We're running trials with stroke patients who have to relearn reaching with the right arm, and I need a worn robotic arm support, an upper limb exoskeleton, for them. About ten a year. The patient sits or stands at a table and reaches forward and a bit out to the side, a few hundred times a session. The device helps lift the shoulder, straighten the elbow, turn the forearm and bring the wrist up, and the fingers should open as the wrist comes up. It has to hold a limp 4.2 kg arm plus 0.5 kg in the hand, almost level.

Numbers: shoulder lift from 20° to 75°, elbow from 10° to 110° of bend, forearm 40° each way, wrist from 25° down to 50° up. Speeds of 30°/s at the shoulder and 45°/s elsewhere are enough. I want at least 8 Nm at the elbow and 2.5 Nm at forearm and wrist. It must fit upper arms of 280 to 330 mm and forearms of 240 to 280 mm, up to 80 mm thick at the upper arm, 65 mm at the forearm and 55 mm at the wrist. Many patients can't open their hand, so the arm has to be laid in, not pushed through. Worn mass: 5 kg at most.

Safety matters most. These arms go into spasm, so the device has to give way. Whatever the controller does, no joint may be driven harder than 35 Nm at the shoulder, 14 at the elbow, 5 at the forearm and 6 at the wrist. The patient needs a stop for the good left hand, and the arm must then sink, not drop. A tether to a cabinet beside the patient is fine. Another team builds the cabinet and will supply what you ask for, so your job ends at the connectors on the back. It's all indoors, with a therapist present.

---

**What a limp arm asks of the shoulder**

With the arm almost level, the patient's arm and payload ask 25 N × 0.20 m + 17 N × 0.42 m + 5 N × 0.69 m = 15.6 Nm. The device's own arm adds about 6 Nm, so the total is near 22 Nm. At the longest arm in the brief it is about 23 Nm. I rate the shoulder at 24 Nm.

The worst case for the structure is a blocked arm under full drive, so the torque limits also set the structural loads.

**Something that pulls hard and still gives way**

| Choice | Option | At the brief's limits | Result |
|---|---|---|---|
| Drive | Geared motor | 24 Nm through 100:1 takes 0.24 Nm from the motor just to hold still, and multiplies its inertia by 10,000; it needs a clutch to yield | out |
| | Air cylinder | 24 Nm on a 38 mm radius is 632 N, a 45 mm bore at 4 bar, plus a rigid rod | out |
| | Air muscle | 25 mm across at rest, about 740 N at the end of its stroke | chosen |
| Shoulder | Two driven axes | a second actuator of the same class, over 300 mm long | out |
| | One axis | its plane of lift is fixed 35° out from straight ahead | chosen |
| Forearm turn | Closed ring | a clenched hand must pass a 78 mm bore | out |
| | Open ring on rollers | the arm is laid in | chosen |

A muscle only pulls. The arm's weight brings the shoulder back, and the patient's own muscle tone brings back the other three joints.

**Four pulls, four ratios**

| Axis | Lever | Stroke | Torque at end of stroke, estimated | Upper limit |
|---|---|---|---|---|
| Shoulder | 38 mm pulley | 43 mm | 28 Nm | 31 Nm |
| Elbow | 22 mm pulley | 48 mm | 11 Nm | 12 Nm |
| Forearm | 12.5 mm effective | 20 mm | 3.2 Nm | 3.7 Nm |
| Wrist | lever, halved by a sheave | 32 mm | 3.2 Nm | 5.3 Nm |

The forearm ring winds its cord at 50 mm radius. A muscle pulling that cord directly would need 90° × 50 mm = 79 mm of stroke, and so a length of over 300 mm, more than the forearm has. A drum with steps of 4.5 and 18 mm radius cuts the stroke to 20 mm, and an 85 mm muscle does it.

At the wrist, a sheave on the muscle's moving end doubles its stroke at half the pull.

**Bounding a stretched muscle**

An air muscle pulls hardest when stretched. At 4 bar the shoulder's would give about 2,200 N, which is 84 Nm on its pulley. Relief valves bound only the pressure, so each moving plug also holds a mechanical vent. The tendon pulls on a stem that seven disc springs hold shut on an O-ring. Too hard a pull lifts the stem and lets the air out.

The shoulder's vent opens at 785 N and bounds the pull at 810 N: 810 N × 0.038 m = 31 Nm. It must pass more air than a stuck fill valve lets in, so I ask the cabinet team for 1 mm fill orifices. That also limits the speed.

**Carrying the arm on the back**

The shoulder actuator hangs behind the shoulder, so its mass doesn't load the arm. A 35 × 1.5 mm tube, the outrigger, runs across the back to the shoulder bracket. It slides in two clamps. Rows of holes in the tube set the width, and others in the back frame the height, each by 20 mm either way in 10 mm steps. Flanges on the frame take the bending down to the belt.

A slip in the clamps would drop a raised arm, so an M5 screw through the top of each also locks the tube against turning. An arm blocked at its upper cuff under full drive turns the tube with 31 Nm × cos 35° + 155 N × 0.18 m = 53 Nm. On a radius of 17.5 mm that is 3,000 N, or 200 MPa where the two screws bear on the 1.5 mm wall, even without the clamps' grip.

The shoulder shaft runs in two 15 × 28 × 7 bearings, 25 mm between centres. The arm hangs from a 35 × 1 mm tube beside it; 31 Nm over a section modulus of 883 mm³ is 35 MPa in the plain tube. Index holes at 9 mm pitch set the upper arm from 270 to 342 mm. A slot sets the forearm from 230 to 290 mm.

**A hand that opens by itself**

A fifth drive would put more mass at the longest lever. Instead a rod crosses from the wrist yoke, 16 mm from the wrist axis, to the finger link, 28 mm from the knuckle pivot. As the wrist rises, the rod opens the fingers by roughly half as much.

**Materials and processes at ten a year**

This volume pays for no moulds, so the shapes suit laser, lathe, mill and printer.

| Pieces | Material | Process and what it asks |
|---|---|---|
| Back frame, strut, bracket, sleeves, wrist band | 5052-H32 | laser, most then folded or rolled; constant thickness |
| Links, lever, slide | 6061-T6 | laser; pivots reamed afterwards |
| Housings, beam, outrigger | 6061-T6 tube | sawn; housings and beam drilled, outrigger mitred, welded to its bracket and then drilled |
| Blocks, collars, clamps | 6061-T6 | milled; each bearing seat cut in one set-up |
| Plugs, caps | 6061-T6 | turned in two chuckings |
| Shoulder and elbow shafts, drum, ring, vent stems | 7075-T6 | turned or milled |
| Wrist shaft | 42CrMo4, nickel plated | turned |
| Finger rod | stainless 304 | laser, reamed |
| Guards, cradles, boxes, hand shell | PA12 | printed in nylon powder |
| Cuffs, hip stays | ABS sheet | cut flat, bent hot |
| Liners, pads | foam | cut; curved ones shaped warm |

Bought parts include the bearings, bushes, cam followers, rope idler, disc springs, potentiometers, valves, couplings, buckles and stop switch.

**Air, leads and the stop**

Each muscle has its own 4 mm tube and each driven joint a potentiometer. The forearm's and wrist's tubes and the leads of the elbow, forearm and wrist run inside the beam; the elbow's tube goes straight to the tail of its actuator. They hang in a loop behind the back, so that the beam can swing. Four couplings, each with its own key, prevent crossed hoses.

The latching stop switch sits in a holster at the left hip and opens two separate loops. The cabinet then vents every muscle, the shoulder's through a throttle.

**Building and servicing it**

Vents are set and muscles crimped and leak-tested on the bench. Hand, forearm and arm are built as units. The arm joins the shoulder pulley, and the outrigger then slides into the frame's clamps, where its two lock screws go in before the clamps are tightened.

The shoulder and elbow ropes are taken up by screwing the muscle's rear plug through its cap, 4 mm each way. At the lower stop the shoulder's muscle is still 3 mm short of its full length, which leaves room for this. Both guards on the elbow's rope are slotted, so a made-up rope goes in from the side.

**Against the brief**

| Target | Verdict |
|---|---|
| Hold 4.2 kg arm and 0.5 kg | to be confirmed on a rig: 23 Nm needed at the longest arm, 24 rated; the margin is thin, and a shell that opens takes some of it |
| Elbow 8 Nm, forearm and wrist 2.5 Nm | met by calculation: 11, 3.2 and 3.2 Nm at the end of the stroke; to be confirmed on a rig |
| Ranges: shoulder 20° to 75°, elbow 10° to 110°, forearm 40° each way, wrist 25° down to 50° up | met: shoulder 20° to 85°, elbow 2° to 125°, forearm 45° each way, wrist 30° down to 60° up; with the elbow rope's take-up fully forward, the guide meets the front cap early, at 119°, still inside the brief |
| Speeds | to be tested with the cabinet; the fill orifice may slow the shoulder near the top, so its filling time must be worked out; a wider orifice would need the vent's flow checked again |
| Arm lengths 280 to 330 mm and 240 to 280 mm | met: 270 to 342 mm and 230 to 290 mm |
| Limb thickness 80, 65 and 55 mm | met: padded bores of 90, 74 and 62 mm |
| Arm laid in | met for the arm: open cuffs and ring; missed at the hand: a clenched hand's fingers must still be eased into the hand shell, so before release the shell has to open to let them be laid in; that adds some mass at the longest lever, and the fit is to be tested |
| 5 kg | estimated at 4.4 kg, over my 3.8 kg allowance but under the limit; to be weighed |
| Torque limits 35, 14, 5 and 6 Nm | met by calculation: 31, 12, 3.7 and 5.3 Nm; every vent is set on a rig; how quickly the device yields to a spasm is to be tested |
| Fingers open with the wrist | met by geometry: about 48° over the wrist's 90°; comfort to be tested |
| Stop, arm sinks | to be tested with the throttle set |
| Hundreds of reaches a session | rope, cord and muscle life to be tested, and replacement intervals set from it; the idler is 20 rope diameters across, but the forearm's small drum only 6 cord diameters |
| Sitting or standing at a table | to be tested; the outrigger and the loop stand out behind the back, so a seated patient needs a stool |

These weak spots stay open, and what each still needs must be done before release:
- The upper arm can't rotate about its own length or leave its plane, so the device doesn't give way to a spasm in those directions. The trial team must say whether its patients have such spasms; if so, the shoulder needs a yielding axis there.
- The outrigger carries the whole arm in its two clamps and their lock screws, so these need a proof load.
- With the shortest arm hanging at 15°, rigid parts would clear the torso's by only about 2 mm, and the hand could brush the belt's loose end. Such a gap can nip a finger as the arm sinks, so the shoulder's lower stop stands at 20°, where the brief's range starts. The gap there must still be worked out, at the narrowest width too.

The model doesn't have one change yet: its hand shell doesn't open. Where the shell parts, and how it hinges and latches, has to be worked out.

design.py (build123d, millimetres) builds the pieces and their assembly, and ends with product, the parts list, where each made piece names the folder of its shop programs. Its other words: bodies: what moves as one, the first standing still; joins: how the copies of a body hold; joints: a tree, each at 0 in the pose drawn; loops: pins that close a linkage; couples: gears, screws, belts and cables; springs: their two ends; cables: drawn only; order: each copy with the way it comes from, and how far; show: about six seconds of the product at work; stands: false if it is held, hung or bolted down; mounted: what a wall, door or bench holds; carries: the load of its use; yearly: how many are made in a year; spec: the ratings, loads, sizes and flows of such a product; drives: what moves each axis; tools: tool points with their payload; tolerances: datums, sizes and fits that matter, by piece. Part 1 of 5:

FILE: design.py
"""A worn exoskeleton for the right arm, with four axes pulled by air muscles."""

import math

from build123d import *


# ---------------------------------------------------------------- skeleton
# In the arm's frames x runs along the limb, y to its front and z away from the body.
SHOULDER_CENTRE = (-170, 0, 560)
PLANE_OUT = 35  # the plane of lift, out from straight ahead
ABDUCTION = 5  # that plane leans, so that the hanging arm clears the hip at every length
UPPER_ARM, FOREARM = 315, 260  # as set for this wearer: the beam's index holes give 270 to 342, and the link's slot 230 to 290
LIFT, LIFT_RANGE = 75, (20, 85)
LIFT_STRETCHED = 15  # the shoulder's muscle would reach its full length here, below the stop: that leaves room for the rope's take-up
FLEXION, FLEXION_RANGE = 61, (0, 125)
SUPINATION, SUPINATION_RANGE = 22, (-45, 45)
EXTENSION, EXTENSION_RANGE = 10, (-30, 60)  # of the line from the wrist to the knuckle, against the forearm
BEAM_SLOPE = 6  # the beam rises from the elbow and passes over the shoulder axis
STRUT_LEAN = 15

# ---------------------------------------------------------------- holes
CLEAR = {2.5: 2.9, 3: 3.4, 4: 4.5, 5: 5.5, 6: 6.6}
CORE = {2.5: 2.05, 3: 2.5, 4: 3.3, 5: 4.2, 6: 5, 8: 6.8}
LEAD_IN, PILOT_PAST = 0.4, 0.6
PIN_PRESS, RING_PRESS = 0.03, 0.015  # what a hole is smaller than its dowel or bush, and a seat than its bearing

# ---------------------------------------------------------------- actuators
# z runs from the rear end of the housing to its nose.
HOUSING_D, HOUSING_WALL = 48, 0.8
HOUSING_LENGTH = {"shoulder": 302, "elbow": 286, "forearm": 130, "wrist": 196}
MUSCLE_LENGTH = {"shoulder": 250, "elbow": 234, "forearm": 85, "wrist": 140}  # between the ferrules, at rest
MUSCLE_D = {"shoulder": 25, "elbow": 22, "forearm": 22, "wrist": 22}
RELIEF_BAR = {"shoulder": 4, "elbow": 4, "forearm": 3, "wrist": 2}
BRAID_ANGLE, BRAID_WALL, BRAID_SQUEEZE, BLADDER_WALL, SQUEEZE = 22, 0.5, 0.1, 1, 0.4
CAP_FLOOR, CAP_RIM, CAP_SPIGOT, CAP_BORE = 2, 7, 7.5, 37
CAP_SCREW_IN = 4  # from the end of the housing
DEAD_END = 12  # the doubled cord is knotted through the cap here, and the hole vents the housing
PLUG_LENGTH, PLUG_COLLAR, BRAID_LAND, BLADDER_SEAT = 16, 1.5, 6, 7
PLUG_GROOVES, PLUG_GROOVE_W, PLUG_GROOVE_DEEP = (8, 11), 2, 0.8  # between the three ribs under the bladder
BRAID_START, BINDING_D, BINDING_TURNS, FOLD_GAP = 1.6, 1, 2, 0.05
STUD_D, STUD_LENGTH = 10, 9  # M10 x 1
ADJUSTER_STUD, ADJUSTER_FLOOR, ADJUSTER_TRAVEL, STUD_FLATS, STUD_FLATS_LENGTH = 17, 3.5, 4, 8, 3.5  # at the shoulder and the elbow
FERRULE_WALL, FERRULE_CRIMP, CRIMP_LENGTH = 1, 0.5, 14.5
VENT_BORE, VENT_SEAL, VENT_SQUEEZE, VENT_WAY, VENT_FLOOR, VENT_HOLE = 12, (13, 1), 0.2, 2.5, 13.4, (2, 14.6)
STEM_HEAD_D, STEM_HEAD_T, STEM_FLATS, STEM_D, STEM_BODY, STEM_TAIL_D, STEM_END, STEM_THREAD, ANCHOR_THREAD = 19, 2.2, 16, 11.6, 13, 8, 29.5, 10, 10.5
DISC_D, DISC_BORE, DISC_COUNT, DISCS = 16, 8.2, 7, {"A": (0.9, 1.25), "B": (0.6, 1.05)}  # DIN 2093: thickness and free height
VENT_DISC = {"shoulder": ("A", 1.08), "elbow": ("A", 1.15), "forearm": ("B", 0.86), "wrist": ("B", 0.92)}  # series and fitted height
NOSE_BAND_D, NOSE_BAND_T, NOSE_BAND_W = 49, 0.4, 8
GUIDE_D, GUIDE_T = 46, 3
SHEAVE_R, SHEAVE_T, SHEAVE_HEIGHT = 6, 4, 9.5
FORK_D, FORK_HEIGHT, FORK_STUD = 12, 14, 11
FAIRLEAD_LENGTH, FAIRLEAD_BORE = 11, 4
CORD_D, SHOULDER_ROPE_D, ELBOW_ROPE_D, ROPE_SLEEVE_D = 1.5, 2.5, 2, 4
GROOVE_PLAY, GROOVE_CUTTER, KEEPER_GAP = 0.5, 25, 0.5
TUBE_D, LEAD_D, PORT_X, PORT_Z = 4, 3.2, 18, 15

# ---------------------------------------------------------------- shared by the joints
BEARING, BEARING_RACE, SPACER_LENGTH, BEARING_LIP = (15, 28, 7), 19.2, 18, 2  # two 6902 at the shoulder and two at the elbow
BLOCK_T, BOSS_D, JOINT_CLIP, BEARING_COVER_T = BEARING_LIP + 2 * BEARING[2] + SPACER_LENGTH, 34, (10, 20, 1.2), 4
FLANGE_D, FLANGE_T, FLANGE_SCREWS_R, SHAFT_SEAT, SHAFT_BORE = 31, 3, 12, 17, 9  # of their shafts
WRIST_FLANGE_D, WRIST_SCREWS_R = 24, 8.5
POT_D, POT_T, POT_EAR, POT_TERMINAL, POT_SHAFT, POT_FLAT = 22, 4, 15, 15, 6, 2  # flat: from the axis
STOP_PIN_D, STOP_PIN_LENGTH, BUFFER_D, BUFFER_T = 6, 20, 16, 6  # at the shoulder and the elbow
SMALL_PIN_D, SMALL_PIN_LENGTH, SMALL_BUFFER_D, SMALL_BUFFER_T = 4, 16, 7, 3  # the wrist's stop
BUFFER_BORE, SMALL_BUFFER_BORE, BUFFER_PLAY = 5.6, 3.8, 0.3  # each buffer is stretched over its pin, and runs clear between its stops
NIPPLE_D, NIPPLE_IN = 6, 2  # the barrel on a rope's end, and how far it lies inside the rope's turn
BUSH_D, BUSH_SEAT, HUB_SEAT, BUSH_LENGTH = 8, 7.97, 7.92, 4  # the seats in metal and in acetal
CLIP_HEIGHT = 5.5  # of the leads in a cable clip
SLEEVE_SEAT_D, ROPE_SLOT = ROPE_SLEEVE_D + 0.2, ELBOW_ROPE_D + 0.6  # in the two guards of the elbow's rope

# ---------------------------------------------------------------- shoulder, all of it
SHOULDER_PULLEY_R, SHOULDER_PULLEY_RIM, SHOULDER_PULLEY_Z, SHOULDER_PULLEY_T = 38, 41.5, 101, 6
SHOULDER_RIM_FROM, SHOULDER_GROOVE, SHOULDER_NIPPLE = 148, (160, 270), 162
SHOULDER_STOP_R, SHOULDER_STOP_ANGLE, STRUT_PILOT_R = 36, -52, 31
SHOULDER_BLOCK_Z, SHOULDER_SCREWS_R, SHOULDER_LOBE = 108, 21.5, 4.5
STRUT_T, BRACKET_T, BOSS_HOLE = 3, 6, BOSS_D + 0.3
BOSS_SHORT = 0.5  # the boss ends so far below the bracket's face, more than the two sheets can be thin
PRELOAD_WASHER, PRELOAD_SEAT, PRELOAD_RECESS, KEEPER_GRIP, DOWEL_HOLE = (21, 27), 27.3, 1, 8, 4.05
BRACKET_Z = SHOULDER_BLOCK_Z + BLOCK_T + BOSS_SHORT - BRACKET_T
STRUT_Z = BRACKET_Z - STRUT_T
SHOULDER_HOUSING_TOP = 52  # below the pulley's axis
THRUST_T, THRUST_Y, THRUST_HOLE = 7, CAP_RIM - SHOULDER_HOUSING_TOP, (-32, -22)  # the block's fork, on which the actuator's nose thrusts
STRUT_FOOT = SHOULDER_HOUSING_TOP + HOUSING_LENGTH["shoulder"] + CAP_RIM
OUTRIGGER_D, OUTRIGGER_WALL, OUTRIGGER_END = 35, 1.5, -27
OUTRIGGER_Y, OUTRIGGER_Z = 375, 41  # its axis, on the back frame
OUTRIGGER_CLAMPS, OUTRIGGER_SCREWS, OUTRIGGER_FOOT_T, HEIGHT_STEP, HEIGHT_STEPS = (114, 62), 50, 8, 10, 2
OUTRIGGER_LUG = 12  # from the middle of the slit: these two clamps hold the whole arm up, by their grip and their lock screws
OUTRIGGER_LOCK_R, WIDTH_STEP, WIDTH_STEPS = 23, 10, 2  # the thick top of each clamp, whose screw locks the tube against turning

# ---------------------------------------------------------------- upper arm
BEAM_D, BEAM_WALL, BEAM_Z = 35, 1, 77
BEAM_FROM, BEAM_TO = -486, -38
INDEX_PITCH, INDEX_STEPS = 9, (-3, 5)
BEAM_RISE = UPPER_ARM * math.sin(math.radians(BEAM_SLOPE))
BEAM_EXIT, BEAM_EXIT_D, BEAM_ACCESS_D = -92, 20, 8  # where tubes and leads leave the beam
CLAMP_T, CLAMP_R, CLAMP_FOOT, CLAMP_SCREWS, CLAMP_SPAN = 10, 20.5, SHOULDER_PULLEY_Z - BEAM_Z, 26, 48
CLAMP_LUG, CLAMP_SLIT, PINCH_Y = 7, 3, 26.5
ELBOW_HOUSING_AT = (-478, 53, 50.5)
POST_W, POST_T = 18, 16
POST_SPAN = math.hypot(ELBOW_HOUSING_AT[1], BEAM_Z - ELBOW_HOUSING_AT[2])
SLEEVE_LENGTH, TAIL_SLEEVE_LENGTH, SLEEVE_T, SLEEVE_GAP = 46, 12, 1, 60
ELBOW_FACES, ELBOW_NECK, ELBOW_SPIGOT, ELBOW_SPIGOT_BORE, ELBOW_SCREW_X = (BEAM_Z - BLOCK_T / 2, BEAM_Z + BLOCK_T / 2), 14, 25, 25, -52
ELBOW_SEAT, ELBOW_STOP_R, ELBOW_STOP_EARLY = ELBOW_FACES[0] + BEARING_LIP, 30, 2  # the buffer is met so many degrees short of straight
COVER_SCREWS_R, COVER_SCREW_ANGLES, ELBOW_POT_ANGLE = 19, (45, 180, 315), 240
GUARD_Z, GUARD_ARC, GUARD_WALL, GUARD_RIM = (47.8, 52.6), (222, 395), 2, 4
IDLER_X, IDLER_R, IDLER_RIM, IDLER_T, IDLER_HUB = -162, 20, 22, 6, (5, 10, 8)
IDLER_LUG_T, IDLER_TONGUE_T, IDLER_GUARD_T, IDLER_GUARD_SCREW, IDLER_SEAT = 8, 3, 1.8, 27, 18
HANGER_X, HANGER_SCREWS, HANGER_RIB, HANGER_WRAP, HANGER_GUSSET = -127, (-12, -50), 7, 65, 40  # the screws by their angle round the cuff

# ---------------------------------------------------------------- forearm
ELBOW_PULLEY_R, ELBOW_PULLEY_RIM, ELBOW_PULLEY_Z, ELBOW_PULLEY_T, ELBOW_NIPPLE = 22, 25, 47, 6, 260
LINK_Z, LINK_T, LINK_W, LINK_END = ELBOW_PULLEY_Z + ELBOW_PULLEY_T, 5, 26, 136
LINK_SCREWS, LINK_TRAVEL = (105, 125), 30
SLIDE_Z, SLIDE_T = LINK_Z + LINK_T, 4
FOREARM_NOSE, FOREARM_RISE, FOREARM_TOE = (146, -60, 42), 9, 2  # the housing's tail stands out, clear of the hip
TIE_Z, TIE_W, TIE_T = (36, 117), 5, 1.2  # from the housing's tail
CRADLE_SCREWS = [(112, -21), (160, -34)]
CHEEK_SCREWS = [(158, -43), (158, -70)]
RING_X, RING_W, RING_WEB = 198, 24, 8
RING_BORE_R, RING_TRACK_R, RING_CORD_R, RING_R = 39, 45, 50, 51.5
RING_START, RING_LEG, RING_LEG_T, RING_GROOVE = -83, 23, 8, (-88, 50)
RING_CUFF_SCREWS, RING_YOKE_X, RING_YOKE_SCREWS, RING_YOKE_PIN = (-60, 0, 60), 203, (-5, -17), -11
TRACK_W, TRACK_T, TRACK_SCREWS, TRACK_BOLTS, TRACK_GAP = 35, 6, (6, 7), (-14, 0, 14), 0.7
ROLLER_D, ROLLER_W, ROLLER_STUD, ROLLER_ANGLE, ROLLER_PLAY, RETAINER_T = 8, 5, 4, 25, 0.1, 4
SLIDER_D, SLIDER_SHANK, SLIDER_PLAY = 7, 4, 0.15
DRUM_BIG_R, DRUM_SMALL_R, DRUM_RIM = 18, 4.5, 19.5
DRUM_PLAY = 0.3  # at each bush's flange, since the printed cradle sets their distance
DRUM_AT = (RING_X - DRUM_BIG_R, FOREARM_NOSE[1] + DRUM_SMALL_R)
CHEEK_Z, CHEEK_T = 31, 4
THRUST_BOSS_R, HOOP_T, HOOP_Z = 15, 2, (47, 52.5)  # on the cradle

# ---------------------------------------------------------------- wrist and hand
# In the hand's frame x runs to the fingers, y to the back of the hand and z to the little finger.
YOKE_Z, YOKE_T, YOKE_R = RING_BORE_R + RING_LEG_T, 4, 21
HUB_Z, HUB_SCREWS_R, HUB_SCREW_ANGLES, COVER_T = 39, 16.5, (30, 130, 225), 7
WRIST_STOP_R, WRIST_STOP_ANGLE = 14.5, -55
HUB_RECESS, HUB_SLOT_W, HUB_SLOT_ANGLE, WAVE_GAP = 4, 12, 300, 0.7  # the wrist's E-clip goes in through the slot
WRIST_NOSE, WRIST_TILT = (-32, 101), 30
BAND_W, BAND_T, BAND_GAP, BAND_FROM_NOSE, BAND_REACH, BAND_SCREWS = 28, 2, 0.6, 50, 40, (33, 16)
PLATE_T, PLATE_GAP = 3, 0.5
LEVER_Z = 55
FINGER_Z = LEVER_Z + PLATE_T + PLATE_GAP
WRIST_LINK_Z = FINGER_Z + PLATE_T + PLATE_GAP
BOBBIN_AT, BOBBIN_D, BOBBIN_LENGTH, BOBBIN_CORD_R, BOBBIN_CORD_Z = (35, 19), 12, 13, 5, 44  # it carries the cord toward the actuator's plane
KEEPER_ANGLE, KEEPER_W, KEEPER_T, KEEPER_LEG = -40, 8, 1, 5.5  # on the bobbin, where the cord lies at every angle of the wrist
KNUCKLE, KNOB, SLOT_END, LEVER_TIP = (84, 15), (151, -28), (110, -19), (22, 52)
CORD_EYE, CORD_EYE_D, CORD_EYE_SINK = (28, 36), 4, 5.5  # the cord's tail comes through to the lever's outer face, since the tip swings close over the yoke
ROD_ANCHOR_R, ROD_ANCHOR_ANGLE, ROD_END, ROD_Z, ROD_T = 16, 70, (78, -12), 51.2, 2
# The shell leans with the line of the fingertips; its z = 0 is the side toward the finger link.
SHELL_LEAN, SHELL_PIVOT = 12, (170, 0, 55)
SHELL_W, SHELL_T, SHELL_EDGE, SHELL_SCREW, THUMB_SCREW, SHELL_EAR_T = 94, 2.5, 7, (137, -10), (150, -43), 4
SHELL_PATH = [(122, 14), (157, 32, 24), (180, -8, 45), (180, -40, 16), (167, -51)]
PALM_PATH, PALM_T, HAND_PAD_T = [(160, -53), (136, -39)], 5, 6
FINGER_STRAP_Z, FINGER_STRAP_W = (-79, -15), 12

# ---------------------------------------------------------------- cuffs: outside radius, start, length
UPPER_CUFF_T, FORE_CUFF_T, WRIST_CUFF_T, LINER_T, WEB_T = 3, 4, 3, 5, 1.5
HOOK_T, WEB_GAP, SLOT_W, SLOT_BAR = 1, 0.1, 5, 7  # hook tape, the gap in doubled webbing, a strap's slot and the bar above it
UPPER_CUFF_R, UPPER_CUFF_X, UPPER_CUFF_LENGTH, UPPER_CUFF_WALLS = 53, -155, 78, (16, 30)
UPPER_CUFF_DROP = round(-(UPPER_CUFF_X + UPPER_CUFF_LENGTH / 2) * math.tan(math.radians(BEAM_SLOPE)))  # under the beam: on the line from the shoulder to the elbow
UPPER_STRAP_W = 50
FORE_CUFF_R, FORE_CUFF_X, FORE_CUFF_LENGTH = 46, -16, 76
FORE_CUFF_SCREWS, CUFF_BAR_X, CUFF_BAR_Y = [(38, 8), (54, 8)], (32, 60), (-1, 13)
FORE_CUFF_VENTS = [(23, -3), (22, -11), (13, -10), (16, -18)]
FORE_CUFF_WALLS, FORE_STRAP_EDGE, FORE_STRAP_W = (26, 15), 71, (54, 34)
FORE_CUFF_SLOT, FORE_CUFF_EAR, FORE_HOOK_X = (25, 72), 78, (26, 56)
WRIST_CUFF_R, WRIST_CUFF_X, WRIST_CUFF_LENGTH = RING_BORE_R, -101, 51
WRIST_STRAP_W, WRIST_HOOK_W, WRIST_STRAP_Z, WRIST_LAP = 25, 20, -18.5, 80  # the lap in degrees round the cuff

# ---------------------------------------------------------------- back frame: x to the wearer's right, y up, z to the rear
FRAME_Y, FRAME_BOTTOM, FRAME_T, FRAME_HEIGHT, FRAME_HORN = 135, 140, 3, 430, 485
FRAME_HALF, FRAME_FOOT_HALF, FRAME_RAIL, FRAME_FLANGE, FRAME_FLANGE_FROM, FRAME_BEND = 124, 112, 13, 22, 48, 7
FRAME_GUSSET = (80, 84)  # it joins each rail to the foot: its x on the foot, and its y on the rail
STAY_SCREWS_X, STAY_T = (52, 76), 4
BACK_PAD_Y, BACK_PAD_SIZE = 325, (184, 100)  # on the shoulder blades
TETHER_SCREWS, TETHER_EDGE, TETHER_T = [(-104, 452), (-104, 474)], -146, 2
COUPLINGS_Y, COUPLING_Z = (484, 512, 540, 568), 22  # shoulder, elbow, forearm, wrist
COUPLING_KEYS, COUPLING_TAIL, VALVE_LENGTH = ("round", "triangle", "hexagon", "octagon"), 12, 28
BOARD_AT, BOARD_SIZE, BOARD_T, BOARD_HOLES, STANDOFF = (-42, 366), (84, 56), 1.6, (74, 46), 6
LEAD_SOCKETS = [(-22.5, 20), (-7.5, 20), (7.5, 20), (22.5, 20)]  # shoulder, elbow, forearm, wrist
BOX_SOCKET, TETHER_SOCKET, LAMP = (-19, -20), (12, -18), (28, 2)
BOX_SIZE, BOX_WALL, BOX_AT, BOX_LID_T = (46, 100, 24), 2, (193, -32, 376), 3
GROMMETS_X, STOP_GRIP, STOP_GRIP_D = (-1.5, 10.5), 70, 24
LEAD_CLAMP_Y, LEAD_CLAMP_SCREWS, LEAD_CLAMP_W, LEAD_CLAMP_T, LEAD_PINCH = -39.5, (-7, 16), 7, 4, 0.6  # in the box
HOLSTER_ALONG, HOLSTER_H, HOLSTER_WALL, HOLSTER_BACK, HOLSTER_MOUTH, HOLSTER_SCREWS, HOLSTER_GRIPS = 28, 26, 2.5, 7.5, 70, 16, 39
TERMINAL_AT, TERMINAL_SIZE = (5, 0), (22, 8, 10)  # in the box
BOX_SCREWS, BOX_ARM_SCREWS, BOX_ARM_Z, BOX_ARM_W, BOX_ARM_T = [(16, 43), (-16, -43)], [(-4, -36), (-4, -12)], 310, 22, 4

# ---------------------------------------------------------------- harness
CLOTH_T = 1
STRAP_TOP, STRAP_SPLAY, STRAP_W, STRAP_PAD_T, WEB_W = (100, 610), 6.7, 70, 8, 20
STRAP_FRONT, STRAP_END, STRAP_SCREW = 131, -275, -155
STRAP_BENDS = [(-75, 8, 70), (45, 14, 90), (STRAP_FRONT, -95, 130)]
LOCK_Y, LOCK, SLIDE_PLATE, LOWER_SPLAY = -252, (32, 28, 7), (28, 32, 2), 15
BAR_IN, BUCKLE_MOUTH, BUCKLE_LIP, LOCK_SLACK = 10, 14.5, 3, 0.5  # from the end of a buckle or lock; the lock lies askew between its two straps
ANCHOR_Y = -66  # where the lower straps meet the belt
CHEST_Z, CHEST_HALF, CHEST_BUCKLE_X, CHEST_BUCKLE = 455, 134, 13, (44, 27, 7)
BELT_Z, BELT_W, BELT_PAD_W, BELT_PAD_T = 170, 50, 112, 8
BELT_SIDE, BELT_FRONT, BELT_BOLT_Y = 205, -128, 35
BELT_BUCKLE_X, BELT_BUCKLE = -48, (72, 60, 10)
BELT_BENDS = [(115, BELT_FRONT, 60), (BELT_SIDE, -20, 50), (BELT_SIDE, 68, 45), (110, FRAME_Y, 60)]
STAY_BENDS = [(BELT_SIDE, 72, 30), (126, FRAME_Y + FRAME_T, 25)]
BELT_FOLD, BELT_DROP, BELT_KEEPER, CHEST_FOLD, CHEST_DROP = 102, BELT_Z, 107, -13, 155  # where the free ends fold over, and how far they hang

# ---------------------------------------------------------------- what follows from these
FOREARM_CORD_R = RING_CORD_R * DRUM_SMALL_R / DRUM_BIG_R
TRACK_LENGTH, TRACK_DEPTH = RING_W + 2 * TRACK_GAP, (RING_W - RING_WEB) / 2
WRIST_CORD_SPAN = {angle: Vector(*WRIST_NOSE, YOKE_Z + YOKE_T - HOUSING_D / 2).rotate(Axis.Z, EXTENSION - angle) - Vector(*BOBBIN_AT, BOBBIN_CORD_Z) for angle in (*EXTENSION_RANGE, EXTENSION)}
WRIST_CORD_RUN = {angle: span.length + BOBBIN_CORD_R * math.atan2(span.Y, span.X) for angle, span in WRIST_CORD_SPAN.items()}  # with what winds on the bobbin
WRIST_PULL = {angle: (WRIST_CORD_RUN[EXTENSION_RANGE[0]] - run) / 2 for angle, run in WRIST_CORD_RUN.items()}  # the sheave halves it
WRIST_CORD_R = WRIST_PULL[EXTENSION_RANGE[1]] / math.radians(EXTENSION_RANGE[1] - EXTENSION_RANGE[0])
PULL_PER_DEGREE = {"shoulder": math.radians(SHOULDER_PULLEY_R), "elbow": math.radians(ELBOW_PULLEY_R), "forearm": math.radians(FOREARM_CORD_R), "wrist": math.radians(WRIST_CORD_R)}
DEGREES_PULLED = {"shoulder": LIFT - LIFT_STRETCHED, "elbow": FLEXION_RANGE[1] - FLEXION, "forearm": SUPINATION - SUPINATION_RANGE[0]}
AXES = list(HOUSING_LENGTH)
SHORTENED = {**{axis: round(PULL_PER_DEGREE[axis] * degrees, 1) for axis, degrees in DEGREES_PULLED.items()}, "wrist": round(WRIST_PULL[EXTENSION], 1)}
MUSCLE_END = {axis: 2 * PLUG_LENGTH + MUSCLE_LENGTH[axis] - SHORTENED[axis] for axis in AXES}
PLUG_AT = {axis: (ADJUSTER_FLOOR - CAP_FLOOR + ADJUSTER_TRAVEL) * (axis in AXES[:2]) for axis in AXES}
BELT_RUN = (Vector(*BELT_BENDS[0][:2]) - Vector(*BELT_BENDS[1][:2])).normalized()
IDLER_AT = (IDLER_X, ELBOW_HOUSING_AT[1] - IDLER_R)
IDLER_FACE = ELBOW_HOUSING_AT[2] + IDLER_HUB[2] / 2
ELBOW_ROPE_RUN = math.sqrt(math.hypot(*IDLER_AT) ** 2 - (IDLER_R + ELBOW_PULLEY_R) ** 2)
ELBOW_TANGENT = 90 + math.degrees(math.atan2(IDLER_AT[1], IDLER_X) - math.atan2(IDLER_R + ELBOW_PULLEY_R, ELBOW_ROPE_RUN))
LEAN = Pos(SHELL_PIVOT) * Rot(0, -SHELL_LEAN, 0) * Pos(-SHELL_PIVOT[0], 0, 0)
UP = (Align.CENTER, Align.CENTER, Align.MIN)


# ================================================================ sketches
def polar(r, angle):
    return r * math.cos(math.radians(angle)), r * math.sin(math.radians(angle))


def course(points, shift=0.0, closed=False):
    """Lines and arcs through corners (x, y) or (x, y, radius), moved to the left by shift."""
    spots, marks, edges = [Vector(*p[:2]) for p in points], [], []
    for i, spot in enumerate(spots):
        ways = [(b - a).normalized() for a, b, there in ((spots[i - 1], spot, closed or i > 0), (spot, spots[(i + 1) % len(spots)], closed or i + 1 < len(spots))) if there]
        turn = math.atan2(ways[0].cross(ways[-1]).Z, ways[0].dot(ways[-1]))
        radius = points[i][2] if len(points[i]) > 2 else 0
        lefts = [Vector(-w.Y, w.X) for w in (ways[0], (ways[0] + ways[-1]).normalized(), ways[-1])]
        centre = spot + lefts[1] * math.copysign(radius / math.cos(turn / 2), turn)
        marks.append([centre + left * (shift - math.copysign(radius, turn)) for left in lefts])
    for i, (first, middle, last) in enumerate(marks):
        if (last - first).length > 1e-6:
            edges.append(Edge.make_three_point_arc(first, middle, last))
        ahead = marks[(i + 1) % len(marks)][0]
        if (closed or i + 1 < len(marks)) and (ahead - last).length > 1e-6:
            edges.append(Edge.make_line(last, ahead))
    return edges


def facing_up(edges):
    face = Face(Wire(edges))
    return face if face.normal_at().Z > 0 else -face


def outline(points):
    """A closed sketch through corners, each rounded by its third number."""
    return facing_up(course(points, closed=True))


def strip(points, inner, outer):
    """The side view of a bent sheet or strap, between two distances to the left of its path."""
    one, other = course(points, inner), course(points, outer)
    return facing_up([*one, *other, Edge.make_line(one[0] @ 0, other[0] @ 0), Edge.make_line(one[-1] @ 1, other[-1] @ 1)])


def beside(points, shift):
    """The corners of a path that runs so far to the left of this one."""
    spots, corners = [Vector(*p[:2]) for p in points], []
    ways = [(b - a).normalized() for a, b in zip(spots, spots[1:])]
    for point, spot, before, after in zip(points, spots, [ways[0], *ways], [*ways, ways[-1]]):
        moved = spot + Vector(0, 0, 1).cross(before + after) * shift / (1 + before.dot(after))
        corners.append((moved.X, moved.Y, *(radius - shift * math.copysign(1, before.cross(after).Z) for radius in point[2:])))
    return corners


def arc(r, first, last):
    return Edge.make_three_point_arc(*(polar(r, a) for a in (first, (first + last) / 2, last)))


def sector(inner, outer, first, last):
    """Part of a ring, between two angles."""
    arcs = [arc(r, first, last) for r in (inner, outer)]
    return facing_up([*arcs, *(Edge.make_line(polar(inner, a), polar(outer, a)) for a in (first, last))])


def stop_slot(radius, first, last, width):
    """The arc in which a buffered stop pin runs; its round ends cradle the buffer."""
    with BuildSketch() as slot:
        SlotArc(arc(radius, first, last), width)
    return slot.sketch


def cord_way(radius, first, last, d=CORD_D):
    """The groove for a cord in a sector's rim, as the slitting cutter leaves it."""
    with BuildSketch() as swept:
        SlotArc(arc(radius - d / 2 + GROOVE_CUTTER / 2, first, last), GROOVE_CUTTER)
    return swept.sketch


def lobed(r, spots, lobe, blend):
    """A round boss with a blended lobe out to each spot."""
    with BuildSketch() as boss:
        Circle(r)
        for spot in spots:
            SlotArc(Edge.make_line((0, 0), spot), 2 * lobe)
        fillet([v for v in boss.vertices() if abs(math.hypot(v.X, v.Y) - r) < 0.01 and any(abs(Vector(v).cross(Vector(*spot).normalized()).length - lobe) < 0.01 and Vector(v).dot(Vector(*spot)) > 0 for spot in spots)], blend)
    return boss.sketch


def half_section(points):
    """A section (radius, z) to revolve about z."""
    return Plane.XZ * outline(points)


def leg_plane(inward, end):
    """The plane of a strip's leg: its origin at the end, x toward the next corner, y across the strip."""
    along = (Vector(*inward[:2]) - Vector(*end[:2])).normalized()
    return Plane(origin=end[:2], x_dir=along, z_dir=along.cross(Vector(0, 0, 1)))


def tip_waste(plane, width, tip, run, radius):
    """What is cut from a strip's end to taper it to tip over run and round its corners."""
    with BuildSketch() as waste:
        with Locations((run / 2 - 1, 0)):
            Rectangle(run + 2, width + 4)
        add(outline([(run, width / 2), (0, tip / 2, radius), (0, -tip / 2, radius), (run, -width / 2)]), mode=Mode.SUBTRACT)
    return plane * waste.sketch


def mirrored(points):
    return [(-p[0], *p[1:]) for p in reversed(points)]


def flange_screws():
    return [polar(FLANGE_SCREWS_R, 45 + 90 * k) for k in range(4)]


def wrist_screws():
    return [polar(WRIST_SCREWS_R, 90 * k) for k in range(4)]


def square(side):
    return [(x * side / 2, y * side / 2) for x in (-1, 1) for y in (-1, 1)]


def tapped(size, depth):
    """A blind tapped hole under z = 0, drilled on by two and a half pitches."""
    deep = depth + round(2.5 * (size - CORE[size]), 1)
    return Solid.revolve(half_section([(0, 0), (size / 2, 0), (size / 2, -depth), (CORE[size] / 2, -depth), (CORE[size] / 2, -deep), (0, -deep)]), 360, Axis.Z)


def reamed(d, depth):
    """A blind reamed hole under z = 0; its pilot drill runs on a little."""
    pilot, deep = round(d - 0.2, 1) / 2, depth + PILOT_PAST
    return Solid.revolve(half_section([(0, 0), (d / 2, 0), (d / 2, -depth), (pilot, -depth), (pilot, -deep), (0, -deep - pilot * math.tan(math.radians(20)))]), 360, Axis.Z)


def facing(origin, normal):
    """A place whose z points along normal: for a hole, or for the screw that goes into it."""
    return Location(Plane(origin=origin, z_dir=normal))


DRUM_KNOTS = [polar(10, 45), polar(DRUM_BIG_R - 1.5, 180)]  # where the two cords are knotted
ROD_ANCHOR, WRIST_STOP = polar(ROD_ANCHOR_R, ROD_ANCHOR_ANGLE), polar(WRIST_STOP_R, WRIST_STOP_ANGLE)


# ================================================================ actuators
def make_housing(axis):
    length = HOUSING_LENGTH[axis]
    with BuildPart() as part:
        with BuildSketch():
            Circle(HOUSING_D / 2)
            Circle(HOUSING_D / 2 - HOUSING_WALL, mode=Mode.SUBTRACT)
        extrude(amount=length)
        with Locations(*(facing((0, 0, z), (1, 0, 0)) for z in (CAP_SCREW_IN, length - CAP_SCREW_IN))):
            Hole(CLEAR[4] / 2)
    return part.part


def make_long_housing():
    return make_housing("shoulder")


def make_elbow_housing():
    return make_housing("elbow")


def make_forearm_housing():
    return make_housing("forearm")


def make_wrist_housing():
    return make_housing("wrist")


def make_end_cap(floor=CAP_FLOOR, hole=STUD_D / 2 + 0.1):
    """z = 0 lies on the end of the housing; the rim guards the nut."""
    r, spigot, inside = HOUSING_D / 2, HOUSING_D / 2 - HOUSING_WALL - 0.15, CAP_FLOOR - floor
    with BuildPart() as part:
        revolve(half_section([(hole, inside), (CAP_BORE / 2, inside), (CAP_BORE / 2, -CAP_SPIGOT), (spigot - LEAD_IN, -CAP_SPIGOT), (spigot, LEAD_IN - CAP_SPIGOT), (spigot, 0), (r, 0), (r, CAP_RIM - LEAD_IN), (r - LEAD_IN, CAP_RIM), (r - 1.5, CAP_RIM), (r - 1.5, CAP_FLOOR), (hole, CAP_FLOOR)]), Axis.Z)
        with Locations(facing((0, 0, -CAP_SCREW_IN), (1, 0, 0))):
            Hole(4 / 2)
        with Locations((0, DEAD_END)):
            Hole(2.5 / 2)
    return part.part


def make_adjusting_cap():
    """The plug's long stud screws through it, a millimetre a turn, to take up the rope; the cap nut locks it and carries the pull."""
    return make_end_cap(ADJUSTER_FLOOR, STUD_D / 2)


def make_nose_band():
    """A bright doubler on each end of the forearm's housing, under the cap's screws; z = 0 is the housing's end."""
    with BuildPart() as part:
        with BuildSketch():
            Circle(NOSE_BAND_D / 2)
            Circle(NOSE_BAND_D / 2 - NOSE_BAND_T, mode=Mode.SUBTRACT)
        extrude(amount=-NOSE_BAND_W)
        with Locations(facing((0, 0, -CAP_SCREW_IN), (1, 0, 0))):
            Hole(CLEAR[4] / 2)
    return part.part


def plug_neck(axis):
    """A collar for the ferrule at z = 0, the groove in which the braid is bound, the land that stops the binding, and three ribs for the bladder."""
    r = MUSCLE_D[axis] / 2
    collar, root, land, rib = r + BRAID_WALL, r - BINDING_D - BRAID_WALL, r - BRAID_WALL + BRAID_SQUEEZE, r - BRAID_WALL - BLADDER_WALL + SQUEEZE
    grooves = [corner for z in PLUG_GROOVES for corner in ((rib, z), (rib - PLUG_GROOVE_DEEP, z), (rib - PLUG_GROOVE_DEEP, z + PLUG_GROOVE_W), (rib, z + PLUG_GROOVE_W))]
    return [(collar - LEAD_IN, 0), (collar, LEAD_IN), (collar, PLUG_COLLAR), (root, PLUG_COLLAR), (root, BRAID_LAND), (land, BRAID_LAND), (land, BLADDER_SEAT), (rib, BLADDER_SEAT),
            *grooves, (rib, CRIMP_LENGTH), (rib - PLUG_GROOVE_DEEP, PLUG_LENGTH)]


def stud(d, length, pitch):
    """A threaded stud under z = 0, from its tip to its relief."""
    root = d / 2 - 0.7 * pitch
    return [(root, -length), (d / 2, 0.7 * pitch - length), (d / 2, -2 * pitch), (root, -2 * pitch), (root, 0)]


def stud_length(axis):
    return ADJUSTER_STUD if PLUG_AT[axis] else STUD_LENGTH


def make_ported_plug(axis):
    length, hollow = stud_length(axis), MUSCLE_D[axis] / 2 - 5
    with BuildPart() as part:
        revolve(half_section([(CORE[5] / 2, -length), *stud(STUD_D, length, 1), *plug_neck(axis), (hollow, PLUG_LENGTH), (hollow, 4), (CORE[5] / 2, 4)]), Axis.Z)
        with Locations((0, 0, -length)):
            Hole(5 / 2, 6)  # the M5 air port
            if PLUG_AT[axis]:
                with GridLocations(STUD_FLATS + STUD_D, 0, 2, 1):
                    Box(STUD_D, STUD_D, STUD_FLATS_LENGTH, align=UP, mode=Mode.SUBTRACT)
    return part.part


def make_blind_plug(axis):
    """The seat of the muscle's vent. The stem's head lies on z = 0, and on an O-ring in the recess."""
    recess, deep, bore = VENT_SEAL[0] / 2 + VENT_SEAL[1], VENT_SEAL[1] - VENT_SQUEEZE, VENT_BORE / 2
    with BuildPart() as part:
        revolve(half_section([(bore, deep), (recess, deep), (recess, 0), *plug_neck(axis), (bore, PLUG_LENGTH)]), Axis.Z)
    return part.part


def make_vent_stem():
    """The tendon pulls on this stem, and disc springs on its tail hold it shut. Too hard a pull lifts its head, and the air leaves through the tail and past the body.
    Its z is that of the blind plug; the ball on the tendon's end swivels under the anchor screw, for which a thin spanner holds the head."""
    head, body, tail, way = STEM_HEAD_D / 2, STEM_D / 2, STEM_TAIL_D / 2, VENT_WAY / 2
    with BuildPart() as part:
        revolve(half_section([(0, -STEM_HEAD_T), (head, -STEM_HEAD_T), (head, 0), (body, 0), (body, STEM_BODY - LEAD_IN), (body - LEAD_IN, STEM_BODY), (tail, STEM_BODY),
                              (tail, STEM_END - 0.7), (tail - 0.7, STEM_END), (way, STEM_END), (way, VENT_FLOOR), (0, VENT_FLOOR)]), Axis.Z)
        with Locations(facing((0, 0, -STEM_HEAD_T), (0, 0, -1))):
            add(tapped(8, ANCHOR_THREAD), mode=Mode.SUBTRACT)
        with Locations(facing((0, 0, VENT_HOLE[1]), (1, 0, 0))):
            Hole(VENT_HOLE[0] / 2)
        with GridLocations(STEM_FLATS + STEM_HEAD_D, 0, 2, 1):
            Box(STEM_HEAD_D, STEM_HEAD_D, 2 * STEM_HEAD_T, mode=Mode.SUBTRACT)
    return part.part


def make_ferrule(axis):
    """As crimped: shut on the plug's collar, and on bladder and doubled braid over all three ribs. Its mouth stays wide. Its z is that of the plug."""
    bore = MUSCLE_D[axis] / 2 + BRAID_WALL
    with BuildPart() as part:
        revolve(Plane.XZ * strip([(bore, 0), (bore, CRIMP_LENGTH, 1.5), (bore + FERRULE_CRIMP, PLUG_LENGTH)], -FERRULE_WALL, 0), Axis.Z)
    return part.part


def muscle_layer(axis, start, inner, outer):
    """A layer of the muscle from start on each plug, swollen as far as its braid gives at this length."""
    slant, end = math.radians(BRAID_ANGLE), MUSCLE_END[axis]
    r = MUSCLE_D[axis] / 2
    swollen = r * math.sin(math.acos(math.cos(slant) * (1 - SHORTENED[axis] / MUSCLE_LENGTH[axis]))) / math.sin(slant)
    half = [*start, (r, PLUG_LENGTH + 2, 4), (swollen, PLUG_LENGTH + 14, 16)]
    with BuildPart() as part:
        revolve(Plane.XZ * strip(half + [(p[0], end - p[1], *p[2:]) for p in reversed(half)], outer, inner), Axis.Z)
    return part.part


def make_braid(axis):
    """Each end is bound in its plug's groove and folded back over the binding, which the pull wedges between land and ferrule."""
    r, fold, turn = MUSCLE_D[axis] / 2, BRAID_START + BRAID_WALL, (BINDING_D + FOLD_GAP) / 2
    back, root = r + FOLD_GAP, r - BINDING_D
    return muscle_layer(axis, [(back, CRIMP_LENGTH - 0.5), (back, fold, turn), (root, fold, turn), (root, fold + BINDING_TURNS * BINDING_D, 1), (r, BRAID_LAND - 0.5, 1)], BRAID_WALL, 0)


def make_binding(axis):
    with BuildPart() as part:
        with BuildSketch(Plane.XZ):
            with Locations((MUSCLE_D[axis] / 2 - BINDING_D / 2, BRAID_START + BRAID_WALL + BINDING_TURNS * BINDING_D / 2)):
                SlotOverall(BINDING_TURNS * BINDING_D, BINDING_D, rotation=90)
        revolve(axis=Axis.Z)
    return part.part


def make_bladder(axis):
    return muscle_layer(axis, [(MUSCLE_D[axis] / 2, BLADDER_SEAT)], BRAID_WALL + BLADDER_WALL, BRAID_WALL)


def make_guide():
    with BuildPart() as part:
        with BuildSketch():
            Circle(GUIDE_D / 2)
            Circle(8.2 / 2, mode=Mode.SUBTRACT)
            with PolarLocations(15.5, 6):
                Circle(4, mode=Mode.SUBTRACT)
        extrude(amount=GUIDE_T)
    return part.part


def make_fairlead():
    """For the two cords. It comes through the front cap from inside: the thread points to -z. The cord bends on a trumpet at each end."""
    bore, flare = FAIRLEAD_BORE / 2, 3.9
    with BuildPart() as part:
        revolve(half_section([(bore, 2.3 - FAIRLEAD_LENGTH, 5), (flare, -FAIRLEAD_LENGTH), *stud(STUD_D, FAIRLEAD_LENGTH, 1), (7, 0), (7, 1.5), (flare, 1.5), (bore, -0.8, 5)]), Axis.Z)
    return part.part


def make_sheave_fork():
    with BuildPart() as part:
        revolve(half_section([(0, -FORK_STUD), *stud(8, FORK_STUD, 1.25), (FORK_D / 2, 0), (FORK_D / 2, FORK_HEIGHT - LEAD_IN), (FORK_D / 2 - LEAD_IN, FORK_HEIGHT), (0, FORK_HEIGHT)]), Axis.Z)
        with Locations((0, 0, 2)):
            Box(SHEAVE_T + 0.4, 2 * FORK_D, FORK_HEIGHT, align=UP, mode=Mode.SUBTRACT)
        with Locations(facing((0, 0, SHEAVE_HEIGHT), (1, 0, 0))):
            Hole((3 - PIN_PRESS) / 2)
    return part.part


def groove(r, z, rim, d=CORD_D):
    """A cord's groove in a rim: r is the cord's own radius of turn."""
    half = (d + GROOVE_PLAY) / 2
    return [(rim, z - half), (r - d / 2, z - half), (r - d / 2, z + half), (rim, z + half)]


def make_sheave():
    with BuildPart() as part:
        revolve(half_section([(3.05 / 2, -SHEAVE_T / 2), (SHEAVE_R + 1, -SHEAVE_T / 2), *groove(SHEAVE_R, 0, SHEAVE_R + 1), (SHEAVE_R + 1, SHEAVE_T / 2), (3.05 / 2, SHEAVE_T / 2)]), Axis.Z)
    return part.part


# ================================================================ shoulder
def pot_end(tip):
    """The 6 mm end that turns a potentiometer."""
    return [(POT_SHAFT / 2 - 0.02, tip - LEAD_IN), (POT_SHAFT / 2 - 0.02 - LEAD_IN, tip), (0, tip)]


def flat_waste(z0, z1):
    """What is milled off that end for its flat."""
    return Solid.extrude(Plane.XY.offset(z0) * outline([(POT_FLAT, -4), (5, -4), (5, 4), (POT_FLAT, 4)]), (0, 0, z1 - z0))


def joint_shaft(back, seat):
    """A flange from back, two bearings from seat, an E-clip's groove, and the end for a potentiometer. It is hollow up to the second bearing."""
    r, collar, pot, root = BEARING[0] / 2 - 0.005, SHAFT_SEAT / 2 - 0.02, POT_SHAFT / 2 - 0.02, JOINT_CLIP[0] / 2
    face, clip = back + FLANGE_T, seat + BLOCK_T - BEARING_LIP
    land, tip = clip + JOINT_CLIP[2] + 0.05, clip + BEARING_COVER_T + POT_T + 1
    with BuildPart() as part:
        revolve(half_section([(0, clip - BEARING[2]), (SHAFT_BORE / 2, clip - BEARING[2]), (SHAFT_BORE / 2, back), (FLANGE_D / 2, back), (FLANGE_D / 2, face), (collar, face), (collar, seat), (r, seat),
                              (r, clip), (root, clip), (root, land), (r, land), (r, land + 1.7), (r - 0.5, land + 2.2), (pot, land + 2.2), *pot_end(tip)]), Axis.Z)
        add(flat_waste(tip - POT_T - 1.3, tip), mode=Mode.SUBTRACT)
    return part.part


def make_shoulder_shaft():
    """Its z is that of the shoulder's frame."""
    with BuildPart() as part:
        add(joint_shaft(SHOULDER_PULLEY_Z - FLANGE_T, SHOULDER_BLOCK_Z + BEARING_LIP))
        with Locations(*((x, y, SHOULDER_PULLEY_Z) for x, y in flange_screws())):
            Hole(CLEAR[3] / 2, 3)
    return part.part


def clamp_screws():
    return [(x * CLAMP_SPAN / 2, BEAM_RISE + y * CLAMP_SCREWS / 2) for x in (-1, 1) for y in (-1, 1)]


def index_screw():
    return CLAMP_SPAN / 2, BEAM_RISE


def make_shoulder_pulley():
    """A rim for the rope, a bay for the stop's buffer, and a table for the beam's two clamps. The rope's barrel goes in through a keyhole."""
    rim, top, side = SHOULDER_PULLEY_RIM, BEAM_RISE + CLAMP_SCREWS / 2 + 6.5, CLAMP_SPAN / 2 + 6.5
    raised, lowered = (SHOULDER_STOP_ANGLE - STRUT_LEAN + 90 + BEAM_SLOPE - lift for lift in reversed(LIFT_RANGE))
    play = math.degrees(BUFFER_PLAY / SHOULDER_STOP_R)
    nipple, width = polar(SHOULDER_PULLEY_R - NIPPLE_IN, SHOULDER_NIPPLE), SHOULDER_ROPE_D + GROOVE_PLAY
    with BuildPart() as part:
        with BuildSketch():
            add(sector(5, rim, SHOULDER_RIM_FROM, 360))
            add(outline([(rim, 0), (rim, 23, 10), (side, 34, 10), (side, top, 6), (-side, top, 6), (-side, 28, 4), polar(rim, SHOULDER_RIM_FROM), (0, 0)]))
            add(stop_slot(SHOULDER_STOP_R, raised + play, lowered - play, BUFFER_D + 2 * BUFFER_PLAY), mode=Mode.SUBTRACT)
            with Locations((0, BEAM_RISE)):
                RectangleRounded(32, 26, 6, mode=Mode.SUBTRACT)
            add(stop_slot(24, 175, 265, 12), mode=Mode.SUBTRACT)
            with Locations(nipple):
                Circle(NIPPLE_D / 2 + 0.1, mode=Mode.SUBTRACT)
                Rectangle(10, width, rotation=SHOULDER_NIPPLE, align=(Align.MIN, Align.CENTER), mode=Mode.SUBTRACT)
        extrude(amount=SHOULDER_PULLEY_T)
        extrude(Plane.XY.offset((SHOULDER_PULLEY_T - width) / 2) * cord_way(SHOULDER_PULLEY_R, *SHOULDER_GROOVE, SHOULDER_ROPE_D), width, mode=Mode.SUBTRACT)
        Hole(SHAFT_SEAT / 2)
        with Locations(*flange_screws()):
            Hole(3 / 2)
        with Locations(*clamp_screws(), index_screw()):
            Hole(CLEAR[4] / 2)
    return part.part


SHOULDER_STOP, STRUT_PILOT, BLOCK_DOWEL = (polar(r, SHOULDER_STOP_ANGLE) for r in (SHOULDER_STOP_R, STRUT_PILOT_R, SHOULDER_SCREWS_R))
BLOCK_DOWEL_Z = BRACKET_Z + BRACKET_T - SMALL_PIN_LENGTH - 0.5
ROPE_KEEPER = (-SHOULDER_PULLEY_RIM - KEEPER_GAP - SMALL_PIN_D / 2, 0)  # a shoulder screw goes in here after the rope, and keeps it in its groove


def block_screws():
    return [polar(SHOULDER_SCREWS_R, SHOULDER_STOP_ANGLE + 45 + 90 * k) for k in range(4)]

def shoulder_body():
    """A lobe for each of the bracket's screws, and an arm for the stop pin, the dowel and the strut's screw."""
    corner = polar(SHOULDER_SCREWS_R, 45)[0]
    side = [(SHOULDER_STOP_R + 6, 6, 5), (corner + SHOULDER_LOBE, 6, 5.5), (corner + SHOULDER_LOBE, corner), (10, corner)]
    with BuildSketch() as body:
        add(lobed(BOSS_D / 2, block_screws(), SHOULDER_LOBE, 5.5))
        add(Rot(0, 0, SHOULDER_STOP_ANGLE) * outline([*side, *((p[0], -p[1], *p[2:]) for p in reversed(side))]))
    return body.sketch


def make_shoulder_block():
    """The seat of two 6902 bearings, 28 mm, 0.015 under size. Its boss centres the strut and the bracket, its dowel takes their torque, and its fork takes the actuator's thrust in line with the rope."""
    x, y, nose, body = -SHOULDER_PULLEY_R, THRUST_Y, ROPE_KEEPER[0] - 5, STRUT_Z - SHOULDER_BLOCK_Z
    upper = [tuple(Vector(along, -SHOULDER_LOBE).rotate(Axis.Z, SHOULDER_STOP_ANGLE + 225))[:2] for along in (0, -nose)]
    lower = [tuple(Vector(polar(SHOULDER_SCREWS_R, 45)[0] + SHOULDER_LOBE, along).rotate(Axis.Z, SHOULDER_STOP_ANGLE))[:2] for along in (-31, -12)]
    with BuildPart() as part:
        extrude(shoulder_body(), body)
        extrude(outline([upper[0], (*upper[1], 8), (nose, -12, 10), (x - 25, y + 8, 6), (x - 25, y, 1), (x - 18, y, 1), (x - 11, y + 7, 6), (x + 11, y + 7, 6), (x + 18, y, 1), (x + 25, y, 1), (*lower[0], 8), lower[1]]), THRUST_T)
        revolve(half_section([(0, 0), (BOSS_D / 2 - 0.05, 0), (BOSS_D / 2 - 0.05, BLOCK_T - LEAD_IN), (BOSS_D / 2 - 0.05 - LEAD_IN, BLOCK_T), (0, BLOCK_T)]), Axis.Z)
        Hole(BEARING[1] / 2 - 1.5)
        with Locations(THRUST_HOLE):
            Hole(10)
        with Locations(ROPE_KEEPER):
            Hole(3 / 2)
        with Locations((*BLOCK_DOWEL, body)):
            add(reamed(SMALL_PIN_D - PIN_PRESS, STRUT_Z - BLOCK_DOWEL_Z + 0.5), mode=Mode.SUBTRACT)
        with Locations((0, 0, BLOCK_T)):
            CounterSinkHole((BEARING[1] - RING_PRESS) / 2, BEARING[1] / 2 + LEAD_IN, BLOCK_T - BEARING_LIP, 90)
        with Locations(*((*spot, body) for spot in block_screws())):
            add(tapped(4, 13), mode=Mode.SUBTRACT)
        with Locations((*STRUT_PILOT, body)):
            add(tapped(4, 8.5), mode=Mode.SUBTRACT)
        with Locations(facing((*SHOULDER_STOP, 0), (0, 0, -1))):
            add(reamed(STOP_PIN_D - PIN_PRESS, STOP_PIN_LENGTH - BUFFER_T - 0.5), mode=Mode.SUBTRACT)
    return part.part


def make_shoulder_cover():
    """It lies on the bracket alone, and holds the shoulder's outer rings in through a wave washer in its recess. The potentiometer lies on it."""
    with BuildPart() as part:
        with BuildSketch():
            RectangleRounded(41, 41, 5, rotation=SHOULDER_STOP_ANGLE)
        extrude(amount=BEARING_COVER_T)
        Hole(JOINT_CLIP[1] / 2 + 0.5)
        Cylinder(PRELOAD_SEAT / 2, PRELOAD_RECESS, align=UP, mode=Mode.SUBTRACT)
        with Locations(*block_screws()):
            Hole(CLEAR[4] / 2)
        with Locations(polar(POT_EAR, SHOULDER_STOP_ANGLE)):
            Hole(3 / 2)
    return part.part


def make_bearing_spacer():
    """It stands between the outer rings."""
    r = BEARING[1] / 2 - 0.05
    with BuildPart() as part:
        revolve(half_section([(r - 1.2, 0), (r - 0.2, 0), (r, 0.2), (r, SPACER_LENGTH - 0.2), (r - 0.2, SPACER_LENGTH), (r - 1.2, SPACER_LENGTH)]), Axis.Z)
    return part.part


def strut_screws():
    return [(-SHOULDER_PULLEY_R, -SHOULDER_HOUSING_TOP - s) for s in (CAP_SCREW_IN, HOUSING_LENGTH["shoulder"] - CAP_SCREW_IN)]


def make_shoulder_strut():
    """It hangs from the shoulder block and keeps the actuator in line; its foot guards the air port, and lets a socket through to the lock nut."""
    rear, front, toe = -SHOULDER_PULLEY_R - 14, -SHOULDER_PULLEY_R + 14, -52
    knee, head = STRUT_T - STRUT_FOOT, SHOULDER_SCREWS_R + 5.5
    with BuildPart() as part:
        extrude(outline([(-head, head, head), (head, head, head), (head + 1.5, -36, 6), (0, -44, 30), (front, -80, 40), (front, knee), (rear, knee), (rear, -45, 12), (-head, -12, 12)]), STRUT_T)
        extrude(Plane.YZ.offset(rear) * strip([(knee + 1, 0), (-STRUT_FOOT, 0, STRUT_T), (-STRUT_FOOT, toe)], -STRUT_T, 0), front - rear)
        fillet(part.edges().filter_by(Axis.Y).group_by(Axis.Z)[0], 6)
        Hole(BOSS_HOLE / 2, 4)
        with Locations(*block_screws(), BLOCK_DOWEL, *strut_screws()):
            Hole(CLEAR[4] / 2, 4)
        with Locations((*STRUT_PILOT, STRUT_T)):
            CounterSinkHole(CLEAR[4] / 2, 9 / 2, STRUT_T, 90)
        with Locations(facing((-SHOULDER_PULLEY_R, -STRUT_FOOT, SHOULDER_PULLEY_Z + SHOULDER_PULLEY_T / 2 - STRUT_Z), (0, 1, 0))):
            Hole(22 / 2, 4)
        with Locations((-20, -40), *((-SHOULDER_PULLEY_R, -y) for y in range(90, 340, 22))):
            Hole(16 / 2, 4)
    return part.part


FORWARD, OUTWARD = (Vector(*polar(1, angle - PLANE_OUT)).rotate(Axis.Y, ABDUCTION) for angle in (270, 180))
SHOULDER_PLANE = Plane(origin=(0, 0, 0), x_dir=FORWARD, z_dir=OUTWARD)
OUTRIGGER_MITRE, OUTRIGGER_ROLL = math.degrees(math.acos(-OUTWARD.X)), math.degrees(math.atan2(OUTWARD.Z, OUTWARD.Y))


OUTRIGGER_AT = Vector(0, FRAME_Y + OUTRIGGER_Z, FRAME_BOTTOM + OUTRIGGER_Y)
BRACKET_FACE = (Pos(SHOULDER_CENTRE) * SHOULDER_PLANE.location) * Pos(0, 0, BRACKET_Z)
OUTRIGGER_TIP = Plane(BRACKET_FACE).intersect(Axis(OUTRIGGER_AT, (1, 0, 0)))


def make_outrigger():
    """A tube across the back, which takes the arm's moment in torsion. It slides in its clamps to set the width; its mitred tip is at x = 0."""
    with BuildPart() as part:
        with BuildSketch(Plane.YZ.offset(-OUTRIGGER_D)):
            Circle(OUTRIGGER_D / 2)
            Circle(OUTRIGGER_D / 2 - OUTRIGGER_WALL, mode=Mode.SUBTRACT)
        extrude(amount=OUTRIGGER_END - OUTRIGGER_TIP.X + OUTRIGGER_D)
        split(bisect_by=Plane(origin=(0, 0, 0), z_dir=(*polar(1, 180 - OUTRIGGER_MITRE), 0)), keep=Keep.BOTTOM)
        up = Vector(0, 0, 1).rotate(Axis.X, -OUTRIGGER_ROLL)  # a row of holes for each clamp's lock screw
        with Locations(*(facing(Vector(k * WIDTH_STEP - x - OUTRIGGER_TIP.X, 0, 0) + up * OUTRIGGER_D / 2, up) for x in OUTRIGGER_CLAMPS for k in range(-WIDTH_STEPS, WIDTH_STEPS + 1))):
            Hole(5.2 / 2, 4)
    return part.part


def make_shoulder_bracket():
    """It is welded on the outrigger's tip, and carries the arm's moment in its own plane. It is bored for the block's boss and reamed for its dowel. The origin is the shoulder's axis."""
    tip, head = Plane(BRACKET_FACE).to_local_coords(OUTRIGGER_TIP), SHOULDER_SCREWS_R + 5
    span, w = tip.length + 25, OUTRIGGER_D / 2 + 4.5
    with BuildPart() as part:
        with BuildSketch():
            add(Rot(0, 0, math.degrees(math.atan2(tip.Y, tip.X))) * outline([(-head, -head, head), (-head, head, head), (head, head, 30), (50, w - 2, 30), (span, w + 0.5, w - 1), (span, -w - 0.5, w - 1), (50, 2 - w, 30), (head, -head, 30)]))
        extrude(amount=BRACKET_T)
        Hole(BOSS_D / 2)
        with Locations(*(tip.normalized() * along for along in (42, 86))):
            Hole(18 / 2)
        with Locations(Rot(0, 0, -STRUT_LEAN)):
            with Locations(*block_screws()):
                Hole(CLEAR[4] / 2)
            with Locations(BLOCK_DOWEL):
                Hole(DOWEL_HOLE / 2)
            with Locations(strut_screws()[0]):
                Hole(11 / 2)  # its edge is cut back round the strut's screw
    return part.part


# ================================================================ upper arm
POST_ANGLE = math.degrees(math.atan2(ELBOW_HOUSING_AT[2] - BEAM_Z, ELBOW_HOUSING_AT[1]))
POST_X = [ELBOW_HOUSING_AT[0] + s for s in (CAP_SCREW_IN, HOUSING_LENGTH["elbow"] - CAP_SCREW_IN)]


def make_beam():
    """It lies along x, which is 0 at the elbow's axis."""
    with BuildPart() as part:
        with BuildSketch(Plane.YZ.offset(BEAM_FROM)):
            Circle(BEAM_D / 2)
            Circle(BEAM_D / 2 - BEAM_WALL, mode=Mode.SUBTRACT)
        extrude(amount=BEAM_TO - BEAM_FROM)
        toward = Vector(0, *polar(1, POST_ANGLE))
        for side, d in ((1, CLEAR[4]), (-1, BEAM_ACCESS_D)):  # the posts' screws go in through the far wall
            with Locations(*(facing(Vector(x, 0, 0) + toward * side * BEAM_D / 2, toward) for x in POST_X)):
                Hole(d / 2, 4)
        with Locations(*(facing((ELBOW_SCREW_X, 0, 0), across) for across in ((0, 1, 0), (0, 0, 1)))):
            Hole(CLEAR[4] / 2)
        with Locations((BEAM_EXIT, 0, BEAM_D / 2)):
            Hole(BEAM_EXIT_D / 2, 10)
        index = index_screw()[0] - UPPER_ARM * math.cos(math.radians(BEAM_SLOPE))  # the screw in one of these holes sets the length, and keeps the two axes parallel
        with Locations(*((index + k * INDEX_PITCH, 0, BEAM_D / 2) for k in range(INDEX_STEPS[0], INDEX_STEPS[1] + 1))):
            Hole(4.2 / 2, 4)
    return part.part


def split_collar(rest, lug=CLAMP_LUG):
    """A collar for the beam or the outrigger: its two lugs and its -x shoulder, then the rest of its corners."""
    top = PINCH_Y + 5
    with BuildSketch() as collar:
        add(outline([(lug, 20, 3.5), (lug, top, 2), (-lug, top, 2), (-lug, 20, 3.5), (-CLAMP_R, 11, 20), *rest]))
        Circle(BEAM_D / 2 + 0.01, mode=Mode.SUBTRACT)
        Rectangle(CLAMP_SLIT, top + 1, align=(Align.CENTER, Align.MIN), mode=Mode.SUBTRACT)
    return collar.sketch


def collar_mouths():
    """A lead-in at each end of a collar's bore."""
    r, half = BEAM_D / 2 + 0.01, CLAMP_T / 2
    return Solid.revolve(half_section([(0, -half), (r + LEAD_IN, -half), (r, LEAD_IN - half), (r, half - LEAD_IN), (r + LEAD_IN, half), (0, half)]), 360, Axis.Z)


def pinch_hole(side, lug=CLAMP_LUG):
    """Clear in the lug on that side, tapped M5 in the other."""
    end = lug + 2
    return Solid.revolve(half_section([(0, -end), (2.5, -end), (2.5, 0), (CLEAR[5] / 2, 0), (CLEAR[5] / 2, end), (0, end)]), 360, Axis.Z).moved(facing((0, PINCH_Y, 0), (side, 0, 0)))
